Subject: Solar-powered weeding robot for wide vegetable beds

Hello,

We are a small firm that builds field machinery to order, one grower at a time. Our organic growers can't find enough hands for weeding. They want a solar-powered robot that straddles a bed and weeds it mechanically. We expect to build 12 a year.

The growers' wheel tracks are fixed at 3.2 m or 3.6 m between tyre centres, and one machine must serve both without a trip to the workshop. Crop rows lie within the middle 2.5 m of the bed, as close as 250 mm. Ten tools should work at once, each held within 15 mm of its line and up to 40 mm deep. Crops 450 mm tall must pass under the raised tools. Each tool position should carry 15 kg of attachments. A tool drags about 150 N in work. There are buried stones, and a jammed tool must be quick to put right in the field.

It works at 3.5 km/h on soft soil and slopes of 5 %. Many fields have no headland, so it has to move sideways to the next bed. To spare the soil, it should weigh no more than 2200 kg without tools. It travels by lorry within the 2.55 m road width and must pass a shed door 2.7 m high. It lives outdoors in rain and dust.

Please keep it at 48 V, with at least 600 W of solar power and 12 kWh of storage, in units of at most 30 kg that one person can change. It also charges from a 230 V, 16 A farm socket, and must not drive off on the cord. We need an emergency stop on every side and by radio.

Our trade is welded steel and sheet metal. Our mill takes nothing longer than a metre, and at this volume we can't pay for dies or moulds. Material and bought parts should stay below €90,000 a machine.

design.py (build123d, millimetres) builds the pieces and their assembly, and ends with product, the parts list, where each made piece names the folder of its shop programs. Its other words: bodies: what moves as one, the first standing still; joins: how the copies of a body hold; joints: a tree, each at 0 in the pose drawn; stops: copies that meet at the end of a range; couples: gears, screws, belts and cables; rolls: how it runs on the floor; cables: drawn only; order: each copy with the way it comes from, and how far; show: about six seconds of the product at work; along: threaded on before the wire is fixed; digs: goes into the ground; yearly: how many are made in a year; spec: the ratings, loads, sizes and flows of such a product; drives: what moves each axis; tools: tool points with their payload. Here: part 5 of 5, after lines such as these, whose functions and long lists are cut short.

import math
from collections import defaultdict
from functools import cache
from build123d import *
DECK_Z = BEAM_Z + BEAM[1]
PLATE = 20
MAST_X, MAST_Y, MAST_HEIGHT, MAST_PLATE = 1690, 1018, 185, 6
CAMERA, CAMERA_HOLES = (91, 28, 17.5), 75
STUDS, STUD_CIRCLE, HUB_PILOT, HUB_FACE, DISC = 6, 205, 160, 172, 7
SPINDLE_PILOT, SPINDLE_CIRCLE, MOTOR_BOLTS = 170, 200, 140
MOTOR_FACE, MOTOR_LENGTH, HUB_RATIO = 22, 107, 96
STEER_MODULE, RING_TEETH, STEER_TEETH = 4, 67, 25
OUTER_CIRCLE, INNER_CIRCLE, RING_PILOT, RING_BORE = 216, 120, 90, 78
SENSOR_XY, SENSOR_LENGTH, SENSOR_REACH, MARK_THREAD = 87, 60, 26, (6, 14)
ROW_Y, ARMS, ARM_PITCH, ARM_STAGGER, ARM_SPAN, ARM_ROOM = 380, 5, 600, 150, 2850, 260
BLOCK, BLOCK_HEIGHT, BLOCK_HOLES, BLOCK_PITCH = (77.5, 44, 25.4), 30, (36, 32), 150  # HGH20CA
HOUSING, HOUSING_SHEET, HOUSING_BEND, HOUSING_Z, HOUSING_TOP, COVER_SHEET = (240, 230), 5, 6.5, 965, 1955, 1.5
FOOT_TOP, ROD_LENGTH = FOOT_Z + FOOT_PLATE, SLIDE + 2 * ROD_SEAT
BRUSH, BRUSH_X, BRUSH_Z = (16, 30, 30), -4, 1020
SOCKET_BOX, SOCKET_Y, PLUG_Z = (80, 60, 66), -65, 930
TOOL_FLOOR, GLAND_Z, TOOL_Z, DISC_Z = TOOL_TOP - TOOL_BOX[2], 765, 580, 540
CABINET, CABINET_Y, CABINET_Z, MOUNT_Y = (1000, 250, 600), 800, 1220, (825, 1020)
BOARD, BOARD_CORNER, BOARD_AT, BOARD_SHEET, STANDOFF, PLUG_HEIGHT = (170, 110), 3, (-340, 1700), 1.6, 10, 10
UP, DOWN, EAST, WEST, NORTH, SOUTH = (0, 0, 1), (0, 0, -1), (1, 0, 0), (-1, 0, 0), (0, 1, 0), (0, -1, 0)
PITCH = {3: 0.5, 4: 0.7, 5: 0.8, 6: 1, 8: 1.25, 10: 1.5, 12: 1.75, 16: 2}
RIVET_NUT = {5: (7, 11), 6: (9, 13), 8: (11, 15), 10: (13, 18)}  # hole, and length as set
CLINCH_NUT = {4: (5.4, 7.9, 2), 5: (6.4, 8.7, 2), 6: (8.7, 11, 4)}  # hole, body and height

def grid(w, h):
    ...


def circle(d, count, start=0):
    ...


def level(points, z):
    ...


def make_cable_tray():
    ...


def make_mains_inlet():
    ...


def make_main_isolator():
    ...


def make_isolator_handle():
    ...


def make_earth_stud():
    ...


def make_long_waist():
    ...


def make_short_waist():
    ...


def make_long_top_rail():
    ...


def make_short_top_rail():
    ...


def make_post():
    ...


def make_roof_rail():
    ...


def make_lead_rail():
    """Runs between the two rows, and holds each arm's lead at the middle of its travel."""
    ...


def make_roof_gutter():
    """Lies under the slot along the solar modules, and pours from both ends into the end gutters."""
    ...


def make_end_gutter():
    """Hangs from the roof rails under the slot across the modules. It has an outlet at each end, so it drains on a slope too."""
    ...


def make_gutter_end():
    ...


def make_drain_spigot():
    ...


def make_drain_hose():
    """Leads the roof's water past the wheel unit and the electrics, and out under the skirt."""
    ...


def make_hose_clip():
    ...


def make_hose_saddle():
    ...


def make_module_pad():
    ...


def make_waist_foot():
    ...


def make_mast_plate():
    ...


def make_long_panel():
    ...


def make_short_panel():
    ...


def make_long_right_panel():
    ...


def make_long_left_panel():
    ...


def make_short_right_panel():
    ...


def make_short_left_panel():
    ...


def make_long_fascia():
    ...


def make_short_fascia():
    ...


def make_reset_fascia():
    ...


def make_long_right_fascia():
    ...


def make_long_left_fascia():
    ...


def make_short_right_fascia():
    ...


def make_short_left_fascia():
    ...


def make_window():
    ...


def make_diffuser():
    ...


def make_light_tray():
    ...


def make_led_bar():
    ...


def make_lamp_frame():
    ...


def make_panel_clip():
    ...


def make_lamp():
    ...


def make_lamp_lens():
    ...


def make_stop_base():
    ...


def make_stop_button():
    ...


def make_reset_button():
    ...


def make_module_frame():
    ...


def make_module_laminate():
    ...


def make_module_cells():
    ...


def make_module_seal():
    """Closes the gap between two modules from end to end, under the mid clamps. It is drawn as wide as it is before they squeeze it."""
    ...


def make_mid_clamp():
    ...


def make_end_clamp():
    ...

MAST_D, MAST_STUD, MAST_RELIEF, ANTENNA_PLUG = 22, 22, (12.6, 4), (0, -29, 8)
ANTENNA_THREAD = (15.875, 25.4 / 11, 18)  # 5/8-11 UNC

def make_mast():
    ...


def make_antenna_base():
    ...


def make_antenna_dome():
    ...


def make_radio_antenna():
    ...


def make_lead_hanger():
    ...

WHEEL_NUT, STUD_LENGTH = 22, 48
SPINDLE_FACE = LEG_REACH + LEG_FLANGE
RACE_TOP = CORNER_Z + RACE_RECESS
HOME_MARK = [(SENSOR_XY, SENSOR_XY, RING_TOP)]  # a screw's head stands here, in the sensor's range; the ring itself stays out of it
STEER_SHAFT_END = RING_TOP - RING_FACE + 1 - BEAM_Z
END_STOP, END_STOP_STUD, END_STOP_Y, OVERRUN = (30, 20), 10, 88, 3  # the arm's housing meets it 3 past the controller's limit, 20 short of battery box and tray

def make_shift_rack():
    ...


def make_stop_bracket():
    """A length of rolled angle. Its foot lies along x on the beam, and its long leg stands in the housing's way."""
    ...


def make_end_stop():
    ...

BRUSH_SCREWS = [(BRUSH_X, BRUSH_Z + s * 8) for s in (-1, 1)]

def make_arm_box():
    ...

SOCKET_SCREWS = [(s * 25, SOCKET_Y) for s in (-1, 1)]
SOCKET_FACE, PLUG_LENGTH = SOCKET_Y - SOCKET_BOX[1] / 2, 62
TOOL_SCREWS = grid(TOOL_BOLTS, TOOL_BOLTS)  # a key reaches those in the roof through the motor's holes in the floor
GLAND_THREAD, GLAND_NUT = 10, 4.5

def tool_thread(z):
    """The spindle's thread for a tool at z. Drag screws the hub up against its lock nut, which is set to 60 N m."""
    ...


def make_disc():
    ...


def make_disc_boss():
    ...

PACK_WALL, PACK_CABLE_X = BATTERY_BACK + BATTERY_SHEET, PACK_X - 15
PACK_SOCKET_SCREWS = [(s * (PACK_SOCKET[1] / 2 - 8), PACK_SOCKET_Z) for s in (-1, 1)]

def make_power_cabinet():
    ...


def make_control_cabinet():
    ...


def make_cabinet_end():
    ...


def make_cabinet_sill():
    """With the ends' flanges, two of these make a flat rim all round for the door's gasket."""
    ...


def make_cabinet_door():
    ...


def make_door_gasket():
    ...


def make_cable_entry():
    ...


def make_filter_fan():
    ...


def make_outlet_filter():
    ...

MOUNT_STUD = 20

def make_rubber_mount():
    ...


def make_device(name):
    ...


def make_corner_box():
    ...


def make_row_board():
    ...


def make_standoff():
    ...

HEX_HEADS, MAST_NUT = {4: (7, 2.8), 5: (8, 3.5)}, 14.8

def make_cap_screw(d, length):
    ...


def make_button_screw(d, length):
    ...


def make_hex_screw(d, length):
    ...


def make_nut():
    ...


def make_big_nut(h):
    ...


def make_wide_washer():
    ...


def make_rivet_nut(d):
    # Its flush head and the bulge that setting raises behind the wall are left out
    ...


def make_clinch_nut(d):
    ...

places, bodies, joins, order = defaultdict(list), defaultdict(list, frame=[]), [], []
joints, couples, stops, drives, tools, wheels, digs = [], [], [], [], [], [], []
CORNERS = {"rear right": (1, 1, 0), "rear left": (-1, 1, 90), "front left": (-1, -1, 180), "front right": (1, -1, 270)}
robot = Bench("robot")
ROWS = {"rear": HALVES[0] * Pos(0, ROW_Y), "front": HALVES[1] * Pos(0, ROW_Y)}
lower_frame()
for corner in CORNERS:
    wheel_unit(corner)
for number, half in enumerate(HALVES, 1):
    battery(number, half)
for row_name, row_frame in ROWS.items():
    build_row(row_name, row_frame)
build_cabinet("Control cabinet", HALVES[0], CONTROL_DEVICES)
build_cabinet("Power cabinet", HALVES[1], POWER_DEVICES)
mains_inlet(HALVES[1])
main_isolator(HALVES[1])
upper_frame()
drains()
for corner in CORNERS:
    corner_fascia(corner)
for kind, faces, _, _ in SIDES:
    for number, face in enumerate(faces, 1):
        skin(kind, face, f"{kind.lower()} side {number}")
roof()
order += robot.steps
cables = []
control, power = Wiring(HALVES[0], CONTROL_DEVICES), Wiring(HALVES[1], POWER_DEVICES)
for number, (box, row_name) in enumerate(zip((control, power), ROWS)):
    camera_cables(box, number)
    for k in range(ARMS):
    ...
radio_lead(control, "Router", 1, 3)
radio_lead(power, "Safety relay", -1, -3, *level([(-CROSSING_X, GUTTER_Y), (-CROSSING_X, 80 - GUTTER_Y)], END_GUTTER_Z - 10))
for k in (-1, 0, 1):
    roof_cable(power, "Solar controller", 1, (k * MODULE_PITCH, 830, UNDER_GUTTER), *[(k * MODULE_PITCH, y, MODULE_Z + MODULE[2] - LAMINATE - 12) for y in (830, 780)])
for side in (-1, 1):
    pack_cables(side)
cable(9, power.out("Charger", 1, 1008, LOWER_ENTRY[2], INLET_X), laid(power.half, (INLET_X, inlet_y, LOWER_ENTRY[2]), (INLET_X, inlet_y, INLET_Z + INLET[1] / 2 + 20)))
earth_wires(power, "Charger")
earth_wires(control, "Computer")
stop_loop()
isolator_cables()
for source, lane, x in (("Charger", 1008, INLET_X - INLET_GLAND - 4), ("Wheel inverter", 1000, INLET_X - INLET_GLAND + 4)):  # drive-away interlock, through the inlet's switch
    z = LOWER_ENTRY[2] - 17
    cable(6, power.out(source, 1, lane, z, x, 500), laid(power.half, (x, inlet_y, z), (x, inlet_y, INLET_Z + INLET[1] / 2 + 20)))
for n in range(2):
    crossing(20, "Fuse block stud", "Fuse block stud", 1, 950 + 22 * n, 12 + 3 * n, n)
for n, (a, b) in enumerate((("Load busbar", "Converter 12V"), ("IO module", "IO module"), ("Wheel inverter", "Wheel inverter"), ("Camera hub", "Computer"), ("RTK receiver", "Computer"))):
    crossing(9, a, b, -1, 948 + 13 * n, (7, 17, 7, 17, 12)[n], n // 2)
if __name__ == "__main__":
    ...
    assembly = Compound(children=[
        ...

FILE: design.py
        *[at * make_arm_box() for at in places["Arm box"]],  # Arm box
        *[at * make_nut() for at in places["Nut"]],  # Nut
        *[at * make_shift_rack() for at in places["Shift rack"]],  # Shift rack
        *[at * make_stop_bracket() for at in places["Stop bracket"]],  # Stop bracket
        *[at * make_end_stop() for at in places["End stop"]],  # End stop
        *[at * make_disc_boss() for at in places["Disc boss"]],  # Disc boss
        *[at * make_disc() for at in places["Disc"]],  # Disc
        *[at * make_rubber_mount() for at in places["Rubber mount"]],  # Rubber mount
        *[at * make_control_cabinet() for at in places["Control cabinet"]],  # Control cabinet
        *[at * make_cabinet_end() for at in places["Cabinet end"]],  # Cabinet end
        *[at * make_cabinet_sill() for at in places["Cabinet sill"]],  # Cabinet sill
        *[at * make_cable_entry() for at in places["Cable entry"]],  # Cable entry
        *[at * make_filter_fan() for at in places["Filter fan"]],  # Filter fan
        *[at * make_outlet_filter() for at in places["Outlet filter"]],  # Outlet filter
        *[at * make_earth_stud() for at in places["Earth stud"]],  # Earth stud
        *[at * make_device("Wheel inverter") for at in places["Wheel inverter"]],  # Wheel inverter
        *[at * make_device("Camera hub") for at in places["Camera hub"]],  # Camera hub
        *[at * make_device("RTK receiver") for at in places["RTK receiver"]],  # RTK receiver
        *[at * make_device("IO module") for at in places["IO module"]],  # IO module
        *[at * make_device("Fuse block") for at in places["Fuse block"]],  # Fuse block
        *[at * make_device("Computer") for at in places["Computer"]],  # Computer
        *[at * make_device("Converter 12V") for at in places["Converter 12V"]],  # Converter 12V
        *[at * make_device("Router") for at in places["Router"]],  # Router
        *[at * make_standoff() for at in places["Standoff"]],  # Standoff
        *[at * make_row_board() for at in places["Row board"]],  # Row board
        *[at * make_cabinet_door() for at in places["Cabinet door"]],  # Cabinet door
        *[at * make_door_gasket() for at in places["Door gasket"]],  # Door gasket
        *[at * make_cable_tray() for at in places["Cable tray"]],  # Cable tray
        *[at * make_corner_box() for at in places["Corner box"]],  # Corner box
        *[at * make_power_cabinet() for at in places["Power cabinet"]],  # Power cabinet
        *[at * make_device("Contactor") for at in places["Contactor"]],  # Contactor
        *[at * make_device("Charger") for at in places["Charger"]],  # Charger
        *[at * make_device("Solar controller") for at in places["Solar controller"]],  # Solar controller
        *[at * make_device("Converter 24V") for at in places["Converter 24V"]],  # Converter 24V
        *[at * make_device("Safety relay") for at in places["Safety relay"]],  # Safety relay
        *[at * make_device("Battery busbar") for at in places["Battery busbar"]],  # Battery busbar
        *[at * make_device("Load busbar") for at in places["Load busbar"]],  # Load busbar
        *[at * make_mains_inlet() for at in places["Mains inlet"]],  # Mains inlet
        *[at * make_main_isolator() for at in places["Main isolator"]],  # Main isolator
        *[at * make_isolator_handle() for at in places["Isolator handle"]],  # Isolator handle
        *[at * make_short_waist() for at in places["Short waist"]],  # Short waist
        *[at * make_waist_foot() for at in places["Waist foot"]],  # Waist foot
        *[at * make_long_waist() for at in places["Long waist"]],  # Long waist
        *[at * make_post() for at in places["Post"]],  # Post
        *[at * make_short_top_rail() for at in places["Short top rail"]],  # Short top rail
        *[at * make_long_top_rail() for at in places["Long top rail"]],  # Long top rail
        *[at * make_roof_rail() for at in places["Roof rail"]],  # Roof rail
        *[at * make_lead_rail() for at in places["Lead rail"]],  # Lead rail
        *[at * make_roof_gutter() for at in places["Roof gutter"]],  # Roof gutter
        *[at * make_end_gutter() for at in places["End gutter"]],  # End gutter
        *[at * make_gutter_end() for at in places["Gutter end"]],  # Gutter end
        *[at * make_drain_spigot() for at in places["Drain spigot"]],  # Drain spigot
        *[at * make_drain_hose() for at in places["Drain hose"]],  # Drain hose
        *[at * make_hose_clip() for at in places["Hose clip"]],  # Hose clip
        *[at * make_hose_saddle() for at in places["Hose saddle"]],  # Hose saddle
        *[at * make_module_pad() for at in places["Module pad"]],  # Module pad
        *[at * make_mast_plate() for at in places["Mast plate"]],  # Mast plate
        *[at * make_rivet_nut(6) for at in places["Rivet nut M6"]],  # Rivet nut M6
        *[at * make_rivet_nut(5) for at in places["Rivet nut M5"]],  # Rivet nut M5
        *[at * make_lead_hanger() for at in places["Lead hanger"]],  # Lead hanger
        *[at * make_long_left_fascia() for at in places["Long left fascia"]],  # Long left fascia
        *[at * make_lamp_frame() for at in places["Lamp frame"]],  # Lamp frame
        *[at * make_lamp() for at in places["Lamp"]],  # Lamp
        *[at * make_lamp_lens() for at in places["Lamp lens"]],  # Lamp lens
        *[at * make_long_left_panel() for at in places["Long left panel"]],  # Long left panel
        *[at * make_window() for at in places["Window"]],  # Window
        *[at * make_diffuser() for at in places["Diffuser"]],  # Diffuser
        *[at * make_light_tray() for at in places["Light tray"]],  # Light tray
        *[at * make_clinch_nut(4) for at in places["Clinch nut M4"]],  # Clinch nut M4
        *[at * make_led_bar() for at in places["LED bar"]],  # LED bar
        *[at * make_long_right_fascia() for at in places["Long right fascia"]],  # Long right fascia
        *[at * make_long_right_panel() for at in places["Long right panel"]],  # Long right panel
        *[at * make_long_fascia() for at in places["Long fascia"]],  # Long fascia
        *[at * make_stop_base() for at in places["Stop base"]],  # Stop base
        *[at * make_stop_button() for at in places["Stop button"]],  # Stop button
        *[at * make_long_panel() for at in places["Long panel"]],  # Long panel
        *[at * make_panel_clip() for at in places["Panel clip"]],  # Panel clip
        *[at * make_short_left_fascia() for at in places["Short left fascia"]],  # Short left fascia
        *[at * make_short_left_panel() for at in places["Short left panel"]],  # Short left panel
        *[at * make_short_right_fascia() for at in places["Short right fascia"]],  # Short right fascia
        *[at * make_short_right_panel() for at in places["Short right panel"]],  # Short right panel
        *[at * make_short_fascia() for at in places["Short fascia"]],  # Short fascia
        *[at * make_reset_fascia() for at in places["Reset fascia"]],  # Reset fascia
        *[at * make_reset_button() for at in places["Reset button"]],  # Reset button
        *[at * make_short_panel() for at in places["Short panel"]],  # Short panel
        *[at * make_module_frame() for at in places["Module frame"]],  # Module frame
        *[at * make_module_laminate() for at in places["Module laminate"]],  # Module laminate
        *[at * make_module_cells() for at in places["Module cells"]],  # Module cells
        *[at * make_module_seal() for at in places["Module seal"]],  # Module seal
        *[at * make_mid_clamp() for at in places["Mid clamp"]],  # Mid clamp
        *[at * make_end_clamp() for at in places["End clamp"]],  # End clamp
        *[at * make_mast() for at in places["Mast"]],  # Mast
        *[at * make_big_nut(MAST_NUT) for at in places["Mast nut"]],  # Mast nut

        *[at * make_antenna_base() for at in places["Antenna base"]],  # Antenna base
        *[at * make_antenna_dome() for at in places["Antenna dome"]],  # Antenna dome
        *[at * make_radio_antenna() for at in places["Radio antenna"]],  # Radio antenna
        *[at * make_wide_washer() for at in places["Wide washer"]],  # Wide washer
        *[at * make_hex_screw(4, 16) for at in places["Shear screw M4x16"]],  # Shear screw M4x16
        *[at * make_cap_screw(10, 25) for at in places["Rod screw M10x25"]],  # Rod screw M10x25
        *[at * make_button_screw(4, 10) for at in places["Button M4x10"]],  # Button M4x10
        *[at * make_button_screw(4, 12) for at in places["Button M4x12"]],  # Button M4x12
        *[at * make_button_screw(5, 8) for at in places["Button M5x8"]],  # Button M5x8
        *[at * make_button_screw(5, 10) for at in places["Button M5x10"]],  # Button M5x10
        *[at * make_button_screw(5, 12) for at in places["Button M5x12"]],  # Button M5x12
        *[at * make_button_screw(6, 10) for at in places["Button M6x10"]],  # Button M6x10
        *[at * make_button_screw(6, 16) for at in places["Button M6x16"]],  # Button M6x16
        *[at * make_button_screw(8, 12) for at in places["Button M8x12"]],  # Button M8x12
        *[at * make_button_screw(8, 20) for at in places["Button M8x20"]],  # Button M8x20
        *[at * make_hex_screw(5, 12) for at in places["Hex M5x12"]],  # Hex M5x12
        *[at * make_hex_screw(5, 16) for at in places["Hex M5x16"]],  # Hex M5x16
        *[at * make_cap_screw(3, 6) for at in places["Screw M3x6"]],  # Screw M3x6
        *[at * make_cap_screw(4, 8) for at in places["Screw M4x8"]],  # Screw M4x8
        *[at * make_cap_screw(4, 10) for at in places["Screw M4x10"]],  # Screw M4x10
        *[at * make_cap_screw(4, 16) for at in places["Screw M4x16"]],  # Screw M4x16
        *[at * make_cap_screw(5, 10) for at in places["Screw M5x10"]],  # Screw M5x10
        *[at * make_cap_screw(5, 14) for at in places["Screw M5x14"]],  # Screw M5x14
        *[at * make_cap_screw(5, 16) for at in places["Screw M5x16"]],  # Screw M5x16
        *[at * make_cap_screw(5, 30) for at in places["Screw M5x30"]],  # Screw M5x30
        *[at * make_cap_screw(6, 10) for at in places["Screw M6x10"]],  # Screw M6x10
        *[at * make_cap_screw(6, 16) for at in places["Screw M6x16"]],  # Screw M6x16
        *[at * make_cap_screw(6, 20) for at in places["Screw M6x20"]],  # Screw M6x20
        *[at * make_cap_screw(6, 45) for at in places["Screw M6x45"]],  # Screw M6x45
        *[at * make_cap_screw(8, 10) for at in places["Screw M8x10"]],  # Screw M8x10
        *[at * make_cap_screw(8, 20) for at in places["Screw M8x20"]],  # Screw M8x20
        *[at * make_cap_screw(8, 25) for at in places["Screw M8x25"]],  # Screw M8x25
        *[at * make_cap_screw(8, 30) for at in places["Screw M8x30"]],  # Screw M8x30
        *[at * make_cap_screw(8, 120) for at in places["Screw M8x120"]],  # Screw M8x120
        *[at * make_cap_screw(10, 30) for at in places["Screw M10x30"]],  # Screw M10x30
        *[at * make_cap_screw(10, 35) for at in places["Screw M10x35"]],  # Screw M10x35
        *[at * make_cap_screw(10, 50) for at in places["Screw M10x50"]],  # Screw M10x50
        *[at * make_cap_screw(12, 30) for at in places["Screw M12x30"]],  # Screw M12x30
        *[at * make_cap_screw(12, 40) for at in places["Screw M12x40"]],  # Screw M12x40
    ])

WHITE, ORANGE, GREY, BLACK = "#dededa paint", "#c8620e paint", "#55585c paint", "black plastic"
STEEL, STRONG, SHEET, ALUMINIUM = "mild steel S235", "structural steel S355", "steel DC01", "aluminium 5052-H32"


def made(material, finish, *names):
    return {name: {"folder": name.lower().replace(" ", "_"), "material": material, "finish": finish} for name in names}


def bought(text, material, finish, grams, *threads):
    return {"bought": text, "material": material, "finish": finish, "grams": grams, **({"threads": sum(threads, [])} if threads else {})}


def thread(male, d, length, way, points, pitch=None):
    return [{"male": male, "d": d, "pitch": pitch or PITCH[d], "from": list(p), "to": list(Vector(p) + Vector(way) * length)} for p in points]


def tapped(*sizes, **more):
    return thread(False, *sizes, **more)


def stud(*sizes, **more):
    return thread(True, *sizes, **more)


ORIGIN = [(0, 0, 0)]
WHEEL_DRIVE = "wheel drive: planetary hub gearbox 96:1 with brushless motor 48 V 2 kW, spring brake 24 V and encoder"
WHEEL, SLEWING = "wheel: lug tyre 9.5-16 on rim W8x16", f"sealed four-point slewing bearing, {RING_TEETH} teeth module {STEER_MODULE}"
STEERING = "servo gearmotor 48 V 750 W, planetary 100:1 of size 115, brake, absolute encoder, CAN driver, M23 power socket"
LIFTING = "servo gearmotor 48 V 400 W, planetary 20:1, brake, absolute encoder, CAN driver"
SHIFTING = "servo gearmotor 48 V 200 W, planetary 10:1, brake, absolute encoder, CAN driver"
SPINNING = "brushless motor 48 V 200 W with helical bevel gear 10:1 of 90 % efficiency, plug-in spindle, driver and shaft seal, IP65"
HOEING = "brushless motor 48 V 250 W with helical bevel gear 30:1 of 90 % efficiency, plug-in spindle, driver and shaft seal, IP65"
CHAINING = "energy chain 16 x 26, radius 38, 860 long, with steel end brackets"
SOLAR, WORK_LAMP, STOP = "solar module 250 W 36 V", "flush twin LED work lamp 24 V 10 W", "emergency stop switch 22 mm, two NC contacts, 24 V"
RTK, TOOL_SOCKET = "RTK GNSS antenna, 5/8-11 thread", "junction box with 7-pole socket 48 V and flap"
ISOLATING = "padlockable DC isolator switch 58 V 600 A, 1000 A peak, in a case IP67 with two glands"
ELECTRONICS = {
    "Wheel inverter": ("motor controller 48 V 150 A with safe torque off, inhibit input, brake output, CAN", "aluminium", 2200),
    "Camera hub": ("powered USB 3 hub 12 V, 7 ports", BLACK, 450),
    "RTK receiver": ("RTK GNSS receiver 12 V", "#2a4f8f paint", 250),
    "IO module": ("CAN IO module 24 V, 8 outputs 5 A, 8 inputs", "#3c7a3c plastic", 350),
    "Battery busbar": ("busbar block 58 V 600 A, 1000 A peak, with a fuse for each pack, the charger and the solar controller", "#a02020 plastic", 2200),
    "Load busbar": ("busbar block 58 V 600 A, 1000 A peak, with a fuse for each converter", "#a02020 plastic", 1300),
    "Fuse block": ("busbar block 58 V 600 A, 1000 A peak, with fuse holders and fuses", "#a02020 plastic", 2000),
    "Contactor": ("DC contactor 48 V 500 A, 1000 A peak, coil 24 V, with precharge and mirror contact", BLACK, 1200),
    "Charger": ("isolated battery charger 230 V to 48 V 2 kW with fuse, earth terminal and drive-away interlock contact", "aluminium", 3800),
    "Solar controller": ("step-up MPPT solar charge controller, three inputs 50 V 10 A with DC breakers, to 48 V 20 A", "#1f5fb0 paint", 1400),
    "Converter 24V": ("DC converter 48 V to 24 V 30 A", "aluminium", 1100),
    "Safety relay": ("two-channel safety relay 24 V with 868 MHz radio stop, antenna socket and monitored reset input", "#e8c400 plastic", 650),
    "Computer": ("fanless GPU computer 12 V 60 W, 64 GB, 275 TOPS", "#303236 paint", 3600),
    "Converter 12V": ("DC converter 48 V to 12 V 20 A", "aluminium", 900),
    "Router": ("mobile and WLAN router with Ethernet switch 12 V", "#303236 paint", 500)}

pieces = {
    **made(STRONG, GREY, "Long beam", "Side beam", "Steering head", "Corner plate", "Head cap"),
    **made(STEEL, GREY, "Battery hanger", "Cabinet bearer"),
    **made(STRONG, GREY, "Lower row beam", "Upper row beam", "Row post", "Row foot"),
    **made(STEEL, ORANGE, "Long waist", "Short waist", "Long top rail", "Short top rail", "Post", "Roof rail", "Waist foot", "Mast plate", "Camera tab"),
    **made(ALUMINIUM, WHITE, *[f"{kind}{word} panel" for kind in ("Long", "Short") for word in ("", " left", " right")], "Panel clip", "Light tray"),
    **made(ALUMINIUM, WHITE, *[f"{kind}{word} fascia" for kind in ("Long", "Short") for word in ("", " left", " right")]),
    **made("acrylic", "#141516 plastic", "Window"),  # smoked
    **made("acrylic", "#f4f1a2 plastic", "Diffuser"),  # opal
    **made("stainless steel 304", "stainless steel", "Mast"),
    **made("hardened shaft steel", "chrome", "Rod"),
    **made(STRONG, WHITE, "Leg wall", "Leg twin wall", "Leg hood", "Leg back", "Leg web", "Leg flange", "Leg top"),
    **made(SHEET, WHITE, "Leg cover", "Guard wing", "Guard twin wing", "Guard side"),
    **made(STEEL, WHITE, "Guard cheek", "Battery box", "Battery end"),
    **made(SHEET, WHITE, "Battery door"),
    **made("alloy steel 42CrMo4", "blackened steel", "Steering pinion", "Arm pinion"),
    **made("steel C45", "blackened steel", "Lift rack"),
    **made(ALUMINIUM, "aluminium", "Arm housing", "Arm cover", "Cable tray"),
    **made("aluminium 6061-T6", "aluminium", "Guide plate", "Rotor hub"),
    **made("acetal (POM)", "white plastic", "Rack shoe"),
    **made(STEEL, "zinc steel", "Shift bracket", "Tool hanger", "Shaft washer"),
    **made(STRONG, "zinc steel", "Foot plate", "Head plate", "Stop bracket"),
    **made(STEEL, "#e8720c paint", "Tool box", "Tool box end", "Tool gland end", "Tool lid"),
    **made("wear steel 450 HB", "blackened steel", "Disc", "Blade"),
    **made(STEEL, "blackened steel", "Disc boss"),
    **made(ALUMINIUM, "#c9cbc8 paint", "Power cabinet", "Control cabinet", "Cabinet end", "Cabinet door"),
    **made("FR4", "green plastic", "Row board"),
    **made(STEEL, GREY, "Gear guard"),
    **made(ALUMINIUM, "aluminium", "Side tray", "Lamp frame"),
    **made("stainless steel 304", "stainless steel", "Bracket shim"),
    **made(STEEL, ORANGE, "Module pad", "Lead rail"),
    **made(STEEL, GREY, "Row cap"),
    **made(STEEL, "steel", "Rail bed"),
    **made(STEEL, WHITE, "Battery gland end", "Pack guide"),
    **made(ALUMINIUM, "aluminium", "Roof gutter", "End gutter", "Gutter end", "Bush retainer", "Heat liner"),
    **made("aluminium 6063-T6", "aluminium", "Drain spigot"),
    **made(ALUMINIUM, WHITE, "Reset fascia"),
    **made(ALUMINIUM, "#c9cbc8 paint", "Cabinet sill"),
    **made("foam", "black rubber", "Door gasket", "Lid gasket"),  # closed-cell EPDM
    "Tyre": bought(WHEEL, "rubber NR", "#1b1b18 rubber", 23000),
    "Rim": bought(WHEEL, "steel", "#a2a4a8 paint", 14000),
    "Wheel nut": bought("collar wheel nut M18x1.5", "steel", "zinc steel", 70, tapped(18, WHEEL_NUT, UP, ORIGIN, 1.5)),
    "Hub spindle": bought(WHEEL_DRIVE, "steel", "#303236 paint", 17000, tapped(12, 20, UP, level(circle(SPINDLE_CIRCLE, 8, 22.5), SPINDLE_FACE)),
                          tapped(8, 20, UP, level(circle(MOTOR_BOLTS, 2, 90), MOTOR_FACE))),
    "Hub housing": bought(WHEEL_DRIVE, "cast iron", "#b4b6b9 paint", 20000, stud(18, STUD_LENGTH, UP, level(circle(STUD_CIRCLE, STUDS), HUB_FACE), 1.5)),
    "Wheel stator": bought(WHEEL_DRIVE, "aluminium", "#7d8087 paint", 9000),
    "Wheel rotor": bought(WHEEL_DRIVE, "steel", "steel", 4200),
    "Wheel brake": bought(WHEEL_DRIVE, "steel", "blackened steel", 2400),
    "Wheel encoder": bought(WHEEL_DRIVE, "aluminium", BLACK, 120),
    "Slewing gear": bought(SLEWING, "steel", "blackened steel", 9000, tapped(*MARK_THREAD, DOWN, HOME_MARK)),
    "Slewing race": bought(SLEWING, "steel", "steel", 6600, tapped(12, 24, DOWN, level(circle(INNER_CIRCLE, 8, 22.5), RACE_TOP))),
    "Steering servo": bought(STEERING, "aluminium", "#26282b paint", 10500),
    "Steering shaft": bought(STEERING, "steel", "steel", 620, tapped(8, 19, UP, [(0, 0, STEER_SHAFT_END)])),
    "Lift servo": bought(LIFTING, "aluminium", "#26282b paint", 2700),
    "Lift shaft": bought(LIFTING, "steel", "steel", 130),
    "Shift servo": bought(SHIFTING, "aluminium", "#26282b paint", 2300),
    "Shift shaft": bought(SHIFTING, "steel", "steel", 130),
    **{f"{kind} motor": bought(text, "aluminium", "#7d8087 paint", grams, tapped(6, 12, UP, level(TOOL_SCREWS, 0))) for kind, text, grams in (("Tool", SPINNING, 2000), ("Disc", HOEING, 2200))},
    **{f"{kind} spindle": bought(text, "steel", "stainless steel", grams, stud(16, shoulder - tip, UP, [(0, 0, tip)]))
       for kind, text, grams, (tip, shoulder) in (("Tool", SPINNING, 280, tool_thread(TOOL_Z)), ("Disc", HOEING, 380, tool_thread(DISC_Z)))},
    "Home sensor": bought("factor 1 inductive sensor M12x1 24 V, range 4, with lock nut", "brass", "chrome", 30, stud(12, SENSOR_REACH, DOWN, ORIGIN, 1)),
    "Steering sensor": bought("factor 1 inductive sensor M12x1 24 V, range 4, flush mounted, with lock nut", "brass", "chrome", 30, stud(12, PLATE, DOWN, ORIGIN, 1)),
    "Rail": bought("profile rail HGR20 x 3100", "steel", "steel", 6850),
    "Rail block": bought("ball guide block HGH20CA with wipers and scrapers, 17.7 kN, static 27.8 kN", "steel", "steel", 300,
                         tapped(5, 6, NORTH, [(x, -BLOCK_HEIGHT, z) for x, z in grid(*BLOCK_HOLES)])),
    "Shift rack": bought("rack module 2, 20 x 25 x 3000, drilled", "steel", "blackened steel", 10700),
    "End stop": bought("polyurethane buffer 30 x 20 with M8 stud", "TPU", BLACK, 30, stud(8, END_STOP_STUD, DOWN, ORIGIN)),
    "Buffer": bought("rubber buffer 15 x 15 with M4 stud", "rubber", "black rubber", 6, stud(4, HOUSING_SHEET, DOWN, ORIGIN)),
    "Bush": bought("dry-running polymer flanged bush 20 x 23 x 16.5, flange 30 x 1.5, bore E10 once pressed into H7, for 35 MPa", "acetal (POM)", "#d8c45a plastic", 3),
    "Wiper": bought("polyurethane rod wiper 20 x 30 x 4/6", "TPU", "#1f5fb0 plastic", 3),
    "Rack brush": bought("block brush 30 x 30 with nylon bristles and two M5 inserts", "PA6", BLACK, 25, tapped(5, 14, DOWN, [(0, z - BRUSH_Z, 0) for _, z in BRUSH_SCREWS])),
    "Collar": bought("clamp collar 20 x 40 x 15 with its screw", "steel", "zinc steel", 105),
    "Cable chain": bought(CHAINING, "PA6", BLACK, 320),
    "Chain end": bought(CHAINING, "PA6", BLACK, 40),
    "Shear screw M4x16": bought("hexagon screw DIN 933 M4x16 of class 4.8", "steel", "zinc steel", 2, stud(4, 16, DOWN, ORIGIN)),
    "Rod screw M10x25": bought("socket cap screw ISO 4762 M10x25 of class 10.9, zinc flake coated", "steel", "zinc steel", 26, stud(10, 25, DOWN, ORIGIN)),
    "Wide washer": bought("washer ISO 7093 M10, 30 x 2.5", "steel", "zinc steel", 12),
    "Arm box": bought("CAN I/O box IP67, 48 V 30 A, with three fused outlets, 24 V sensor supply and two inputs", "PC", "#b9bbbd plastic", 420),
    "Socket box": bought(TOOL_SOCKET, "aluminium", "#a9acb0 paint", 330, tapped(6, 12, UP, level(SOCKET_SCREWS, 0)),
                         tapped(28, 14, NORTH, [(0, SOCKET_FACE, PLUG_Z - FOOT_TOP)], 1.5)),
    "Socket flap": bought(TOOL_SOCKET, "PA6", BLACK, 12),
    "Tool plug": bought("keyed 7-pole plug 48 V with coupling thread", "PA6", BLACK, 70, stud(28, 12, DOWN, ORIGIN, 1.5)),
    "Gland": bought("cable gland M16x1.5", "PA6", BLACK, 9, stud(16, GLAND_THREAD, DOWN, ORIGIN, 1.5)),
    "Grommet": bought("push-in cable grommet for a 26 hole in 5 sheet", "rubber EPDM", "black rubber", 2),
    "Battery grommet": bought("push-in cable grommet for a 36 hole in 3 sheet", "rubber EPDM", "black rubber", 3),
    "Head grommet": bought("push-in cable grommet for a 66 hole in 8 plate", "rubber EPDM", "black rubber", 10),
    "Gland nut": bought("lock nut M16x1.5", "PA6", BLACK, 1, tapped(16, GLAND_NUT, UP, ORIGIN, 1.5)),
    "Conduit fitting": bought("nickel-plated conduit fitting M20x1.5", "brass", "chrome", 45, stud(20, GLAND_THREAD, DOWN, ORIGIN, 1.5)),
    "Conduit nut": bought("lock nut M20x1.5", "brass", "chrome", 6, tapped(20, GLAND_NUT, UP, ORIGIN, 1.5)),
    "Battery pack": bought("lithium battery pack 48 V 72 Ah, 200 A peak, in a steel case IP65, with BMS protection, contactor, thermistor and fuse", "steel", "#2d3f63 paint", 24000),
    "Pack socket": bought("floating blind-mate socket 58 V 200 A", "PBT-GF30", BLACK, 260, tapped(5, 10, EAST, [(PACK_WALL, y, z) for y, z in PACK_SOCKET_SCREWS])),
    "Mains inlet": bought("CEE inlet box 230 V 16 A IP67 with RCBO, two cable glands and a 24 V switch that an inserted plug holds open", "PC", "#2456a8 plastic", 680),
    "Main isolator": bought(ISOLATING, "PC", "#b9bbbd plastic", 2300),
    "Isolator handle": bought(ISOLATING, "PA6", "#d01c14 plastic", 90),
    "Earth stud": bought("earthing stud M4 with ring lug and serrated washer", "brass", "brass", 8, stud(4, 5, DOWN, ORIGIN)),
    "Battery switch": bought("service switch 22 mm 48 V, which opens the contactors of the two packs behind it before they are drawn out", "PA6", BLACK, 30, stud(22, 22, DOWN, ORIGIN, 1)),
    "Panel nut": bought("panel nut M22x1", "PA6", BLACK, 3, tapped(22, 7, UP, ORIGIN, 1)),
    "Stop base": bought(STOP, "PA6", "#f0c400 plastic", 60, stud(22, 20, DOWN, ORIGIN, 1)),
    "Stop button": bought(STOP, "PA6", "#d01c14 plastic", 20),
    "Reset button": bought("blue push button 22 mm 24 V IP67, one NO contact", "PA6", "#1f5fb0 plastic", 35, stud(22, 20, DOWN, ORIGIN, 1)),
    "Lamp": bought(WORK_LAMP, "aluminium", "#3b3c3e plastic", 520),
    "Lamp lens": bought(WORK_LAMP, "PC", "chrome", 10),
    "LED bar": bought("LED bar 24 V 12 W IP67", "aluminium", "white plastic", 240),
    "Camera": bought("stereo camera 13 MP with depth pair, USB 5 V", "aluminium", "#26282b paint", 61, tapped(4, 7, UP, [(s * CAMERA_HOLES / 2, 0, 0) for s in (-1, 1)])),
    "Module frame": bought(SOLAR, "aluminium", "#d9dadc paint", 3200),
    "Module laminate": bought(SOLAR, "glass", "white plastic", 19000),
    "Module cells": bought(SOLAR, "glass", "#3f4259 plastic", 900),
    "Module seal": bought("hollow sealing profile 14 x 20 for a gap of 12, cut to 1961 and pierced", "rubber EPDM", "#c9cbc8 rubber", 300),
    "Drain hose": bought("drain hose 38 across for a spigot of 32, cut to 1240", "rubber EPDM", "black rubber", 480),
    "Hose clip": bought("worm-drive hose clip 25 to 40, 12 wide", "stainless steel 304", "stainless steel", 22),
    "Hose saddle": bought("pipe saddle for 38", "PA6", BLACK, 18),
    "Mid clamp": bought("solar module mid clamp", "aluminium", "aluminium", 30),
    "End clamp": bought("solar module end clamp 35", "aluminium", "aluminium", 28),
    "Antenna base": bought(RTK, "aluminium", "#4a4c50 paint", 260, tapped(ANTENNA_THREAD[0], 20, UP, ORIGIN, ANTENNA_THREAD[1])),
    "Antenna dome": bought(RTK, "ASA", "white plastic", 140),
    "Radio antenna": bought("roof antenna with one element for mobile and WLAN and one for 868 MHz, two coaxial leads through its M16 stud", "ASA", "#45474a plastic", 300, stud(16, MAST_STUD, DOWN, ORIGIN)),
    "Lead hanger": bought("cable eye with M6 stud", "PA6", BLACK, 12, stud(6, RIVET_NUT[6][1], UP, ORIGIN)),
    "Cable entry": bought("split cable entry frame 84 x 130 with grommets and strain relief", "PA6", BLACK, 70),
    "Filter fan": bought("filter fan 120 mm 24 V 5 W IP54", "ABS", "#9a9c9e plastic", 330),
    "Outlet filter": bought("outlet filter 120 mm IP54", "ABS", "#9a9c9e plastic", 90),
    "Rubber mount": bought("rubber mount 30 x 20, M8 stud and M8 socket", "rubber NR", "black rubber", 40, stud(8, MOUNT_STUD, DOWN, ORIGIN),
                           tapped(8, 9, DOWN, [(0, 0, CABINET_Z - DECK_Z)])),
    "Corner box": bought("M12 distribution box 24 V, 8 ports", "PBT-GF30", "#e8c400 plastic", 260),
    "Standoff": bought("brass standoff M3 x 10 with stud", "brass", "brass", 2, stud(3, 6, DOWN, ORIGIN), tapped(3, 7, DOWN, [(0, 0, STANDOFF)])),
    **{name: bought(text, "aluminium", finish, grams) for name, (text, finish, grams) in ELECTRONICS.items()},
    "Set screw": {"bought": "ISO4026 M5x6"},
    "Nut": {"bought": "ISO4032 M4"},
    "Thin nut": {"bought": "ISO4035 M16"},
    "Mast nut": {"bought": "ISO4032 M16"},
    **{f"Clinch nut M{d}": {"bought": f"CLINCH M{d}"} for d in CLINCH_NUT},
    **{f"Rivet nut M{d}": bought(f"flush knurled rivet nut M{d}", "steel", "zinc steel", grams, tapped(d, d + 1, UP, [(0, 0, -RIVET_NUT[d][1])])) for d, grams in zip(RIVET_NUT, (1.5, 3.5, 5, 7.5))},
    **{name: {"bought": f"{standard} {name.split()[1]}", "finish": "stainless steel"}
       for word, standard in (("Screw", "ISO4762"), ("Button", "ISO7380"), ("Hex", "ISO4017")) for name in places if name.startswith(word + " M")},
}
pieces["Mast"]["threads"] = stud(16, MAST_STUD - 4, UP, [(0, 0, -MAST_STUD)]) + stud(ANTENNA_THREAD[0], ANTENNA_THREAD[2] - 4, UP, [(0, 0, MAST_HEIGHT + 4)], ANTENNA_THREAD[1])

HOE_DEPTH = 30
LABELS = [f"{row} {k + 1}" for row in ROWS for k in range(ARMS)]
every = lambda axis, value: {f"{axis} {label}": value for label in LABELS}

product = {
    "name": "Robot One weeding robot",
    "yearly": 12,
    "pieces": pieces,
    "bodies": dict(bodies),
    "joins": joins,
    "joints": joints,
    "stops": stops,
    "couples": couples,
    "drives": drives,
    "tools": tools,
    "rolls": {"along": NORTH, "wheels": wheels},
    "digs": digs,
    "cables": cables,
    "order": order,
    "show": [
        {"move": {**every("lift", -400), "roll": -300}, "seconds": 1},
        {"move": {f"shift {row} {k + 1}": 100 * (ARMS // 2 - k) for row in ROWS for k in range(ARMS)}, "seconds": 0.8},
        {"move": {**every("lift", -DISC_Z - HOE_DEPTH), **every("spin", -360)}, "seconds": 0.6},
        {"move": {**every("spin", -1440), "roll": -1300}, "seconds": 1.8, "steady": True},
        {"move": {**every("lift", 0), **every("shift", 0)}, "seconds": 1},
        {"move": {f"steer {corner}": 180 for corner in CORNERS}, "seconds": 1.6}],
    "spec": {"grams": 2200000, "volts": 48},
}
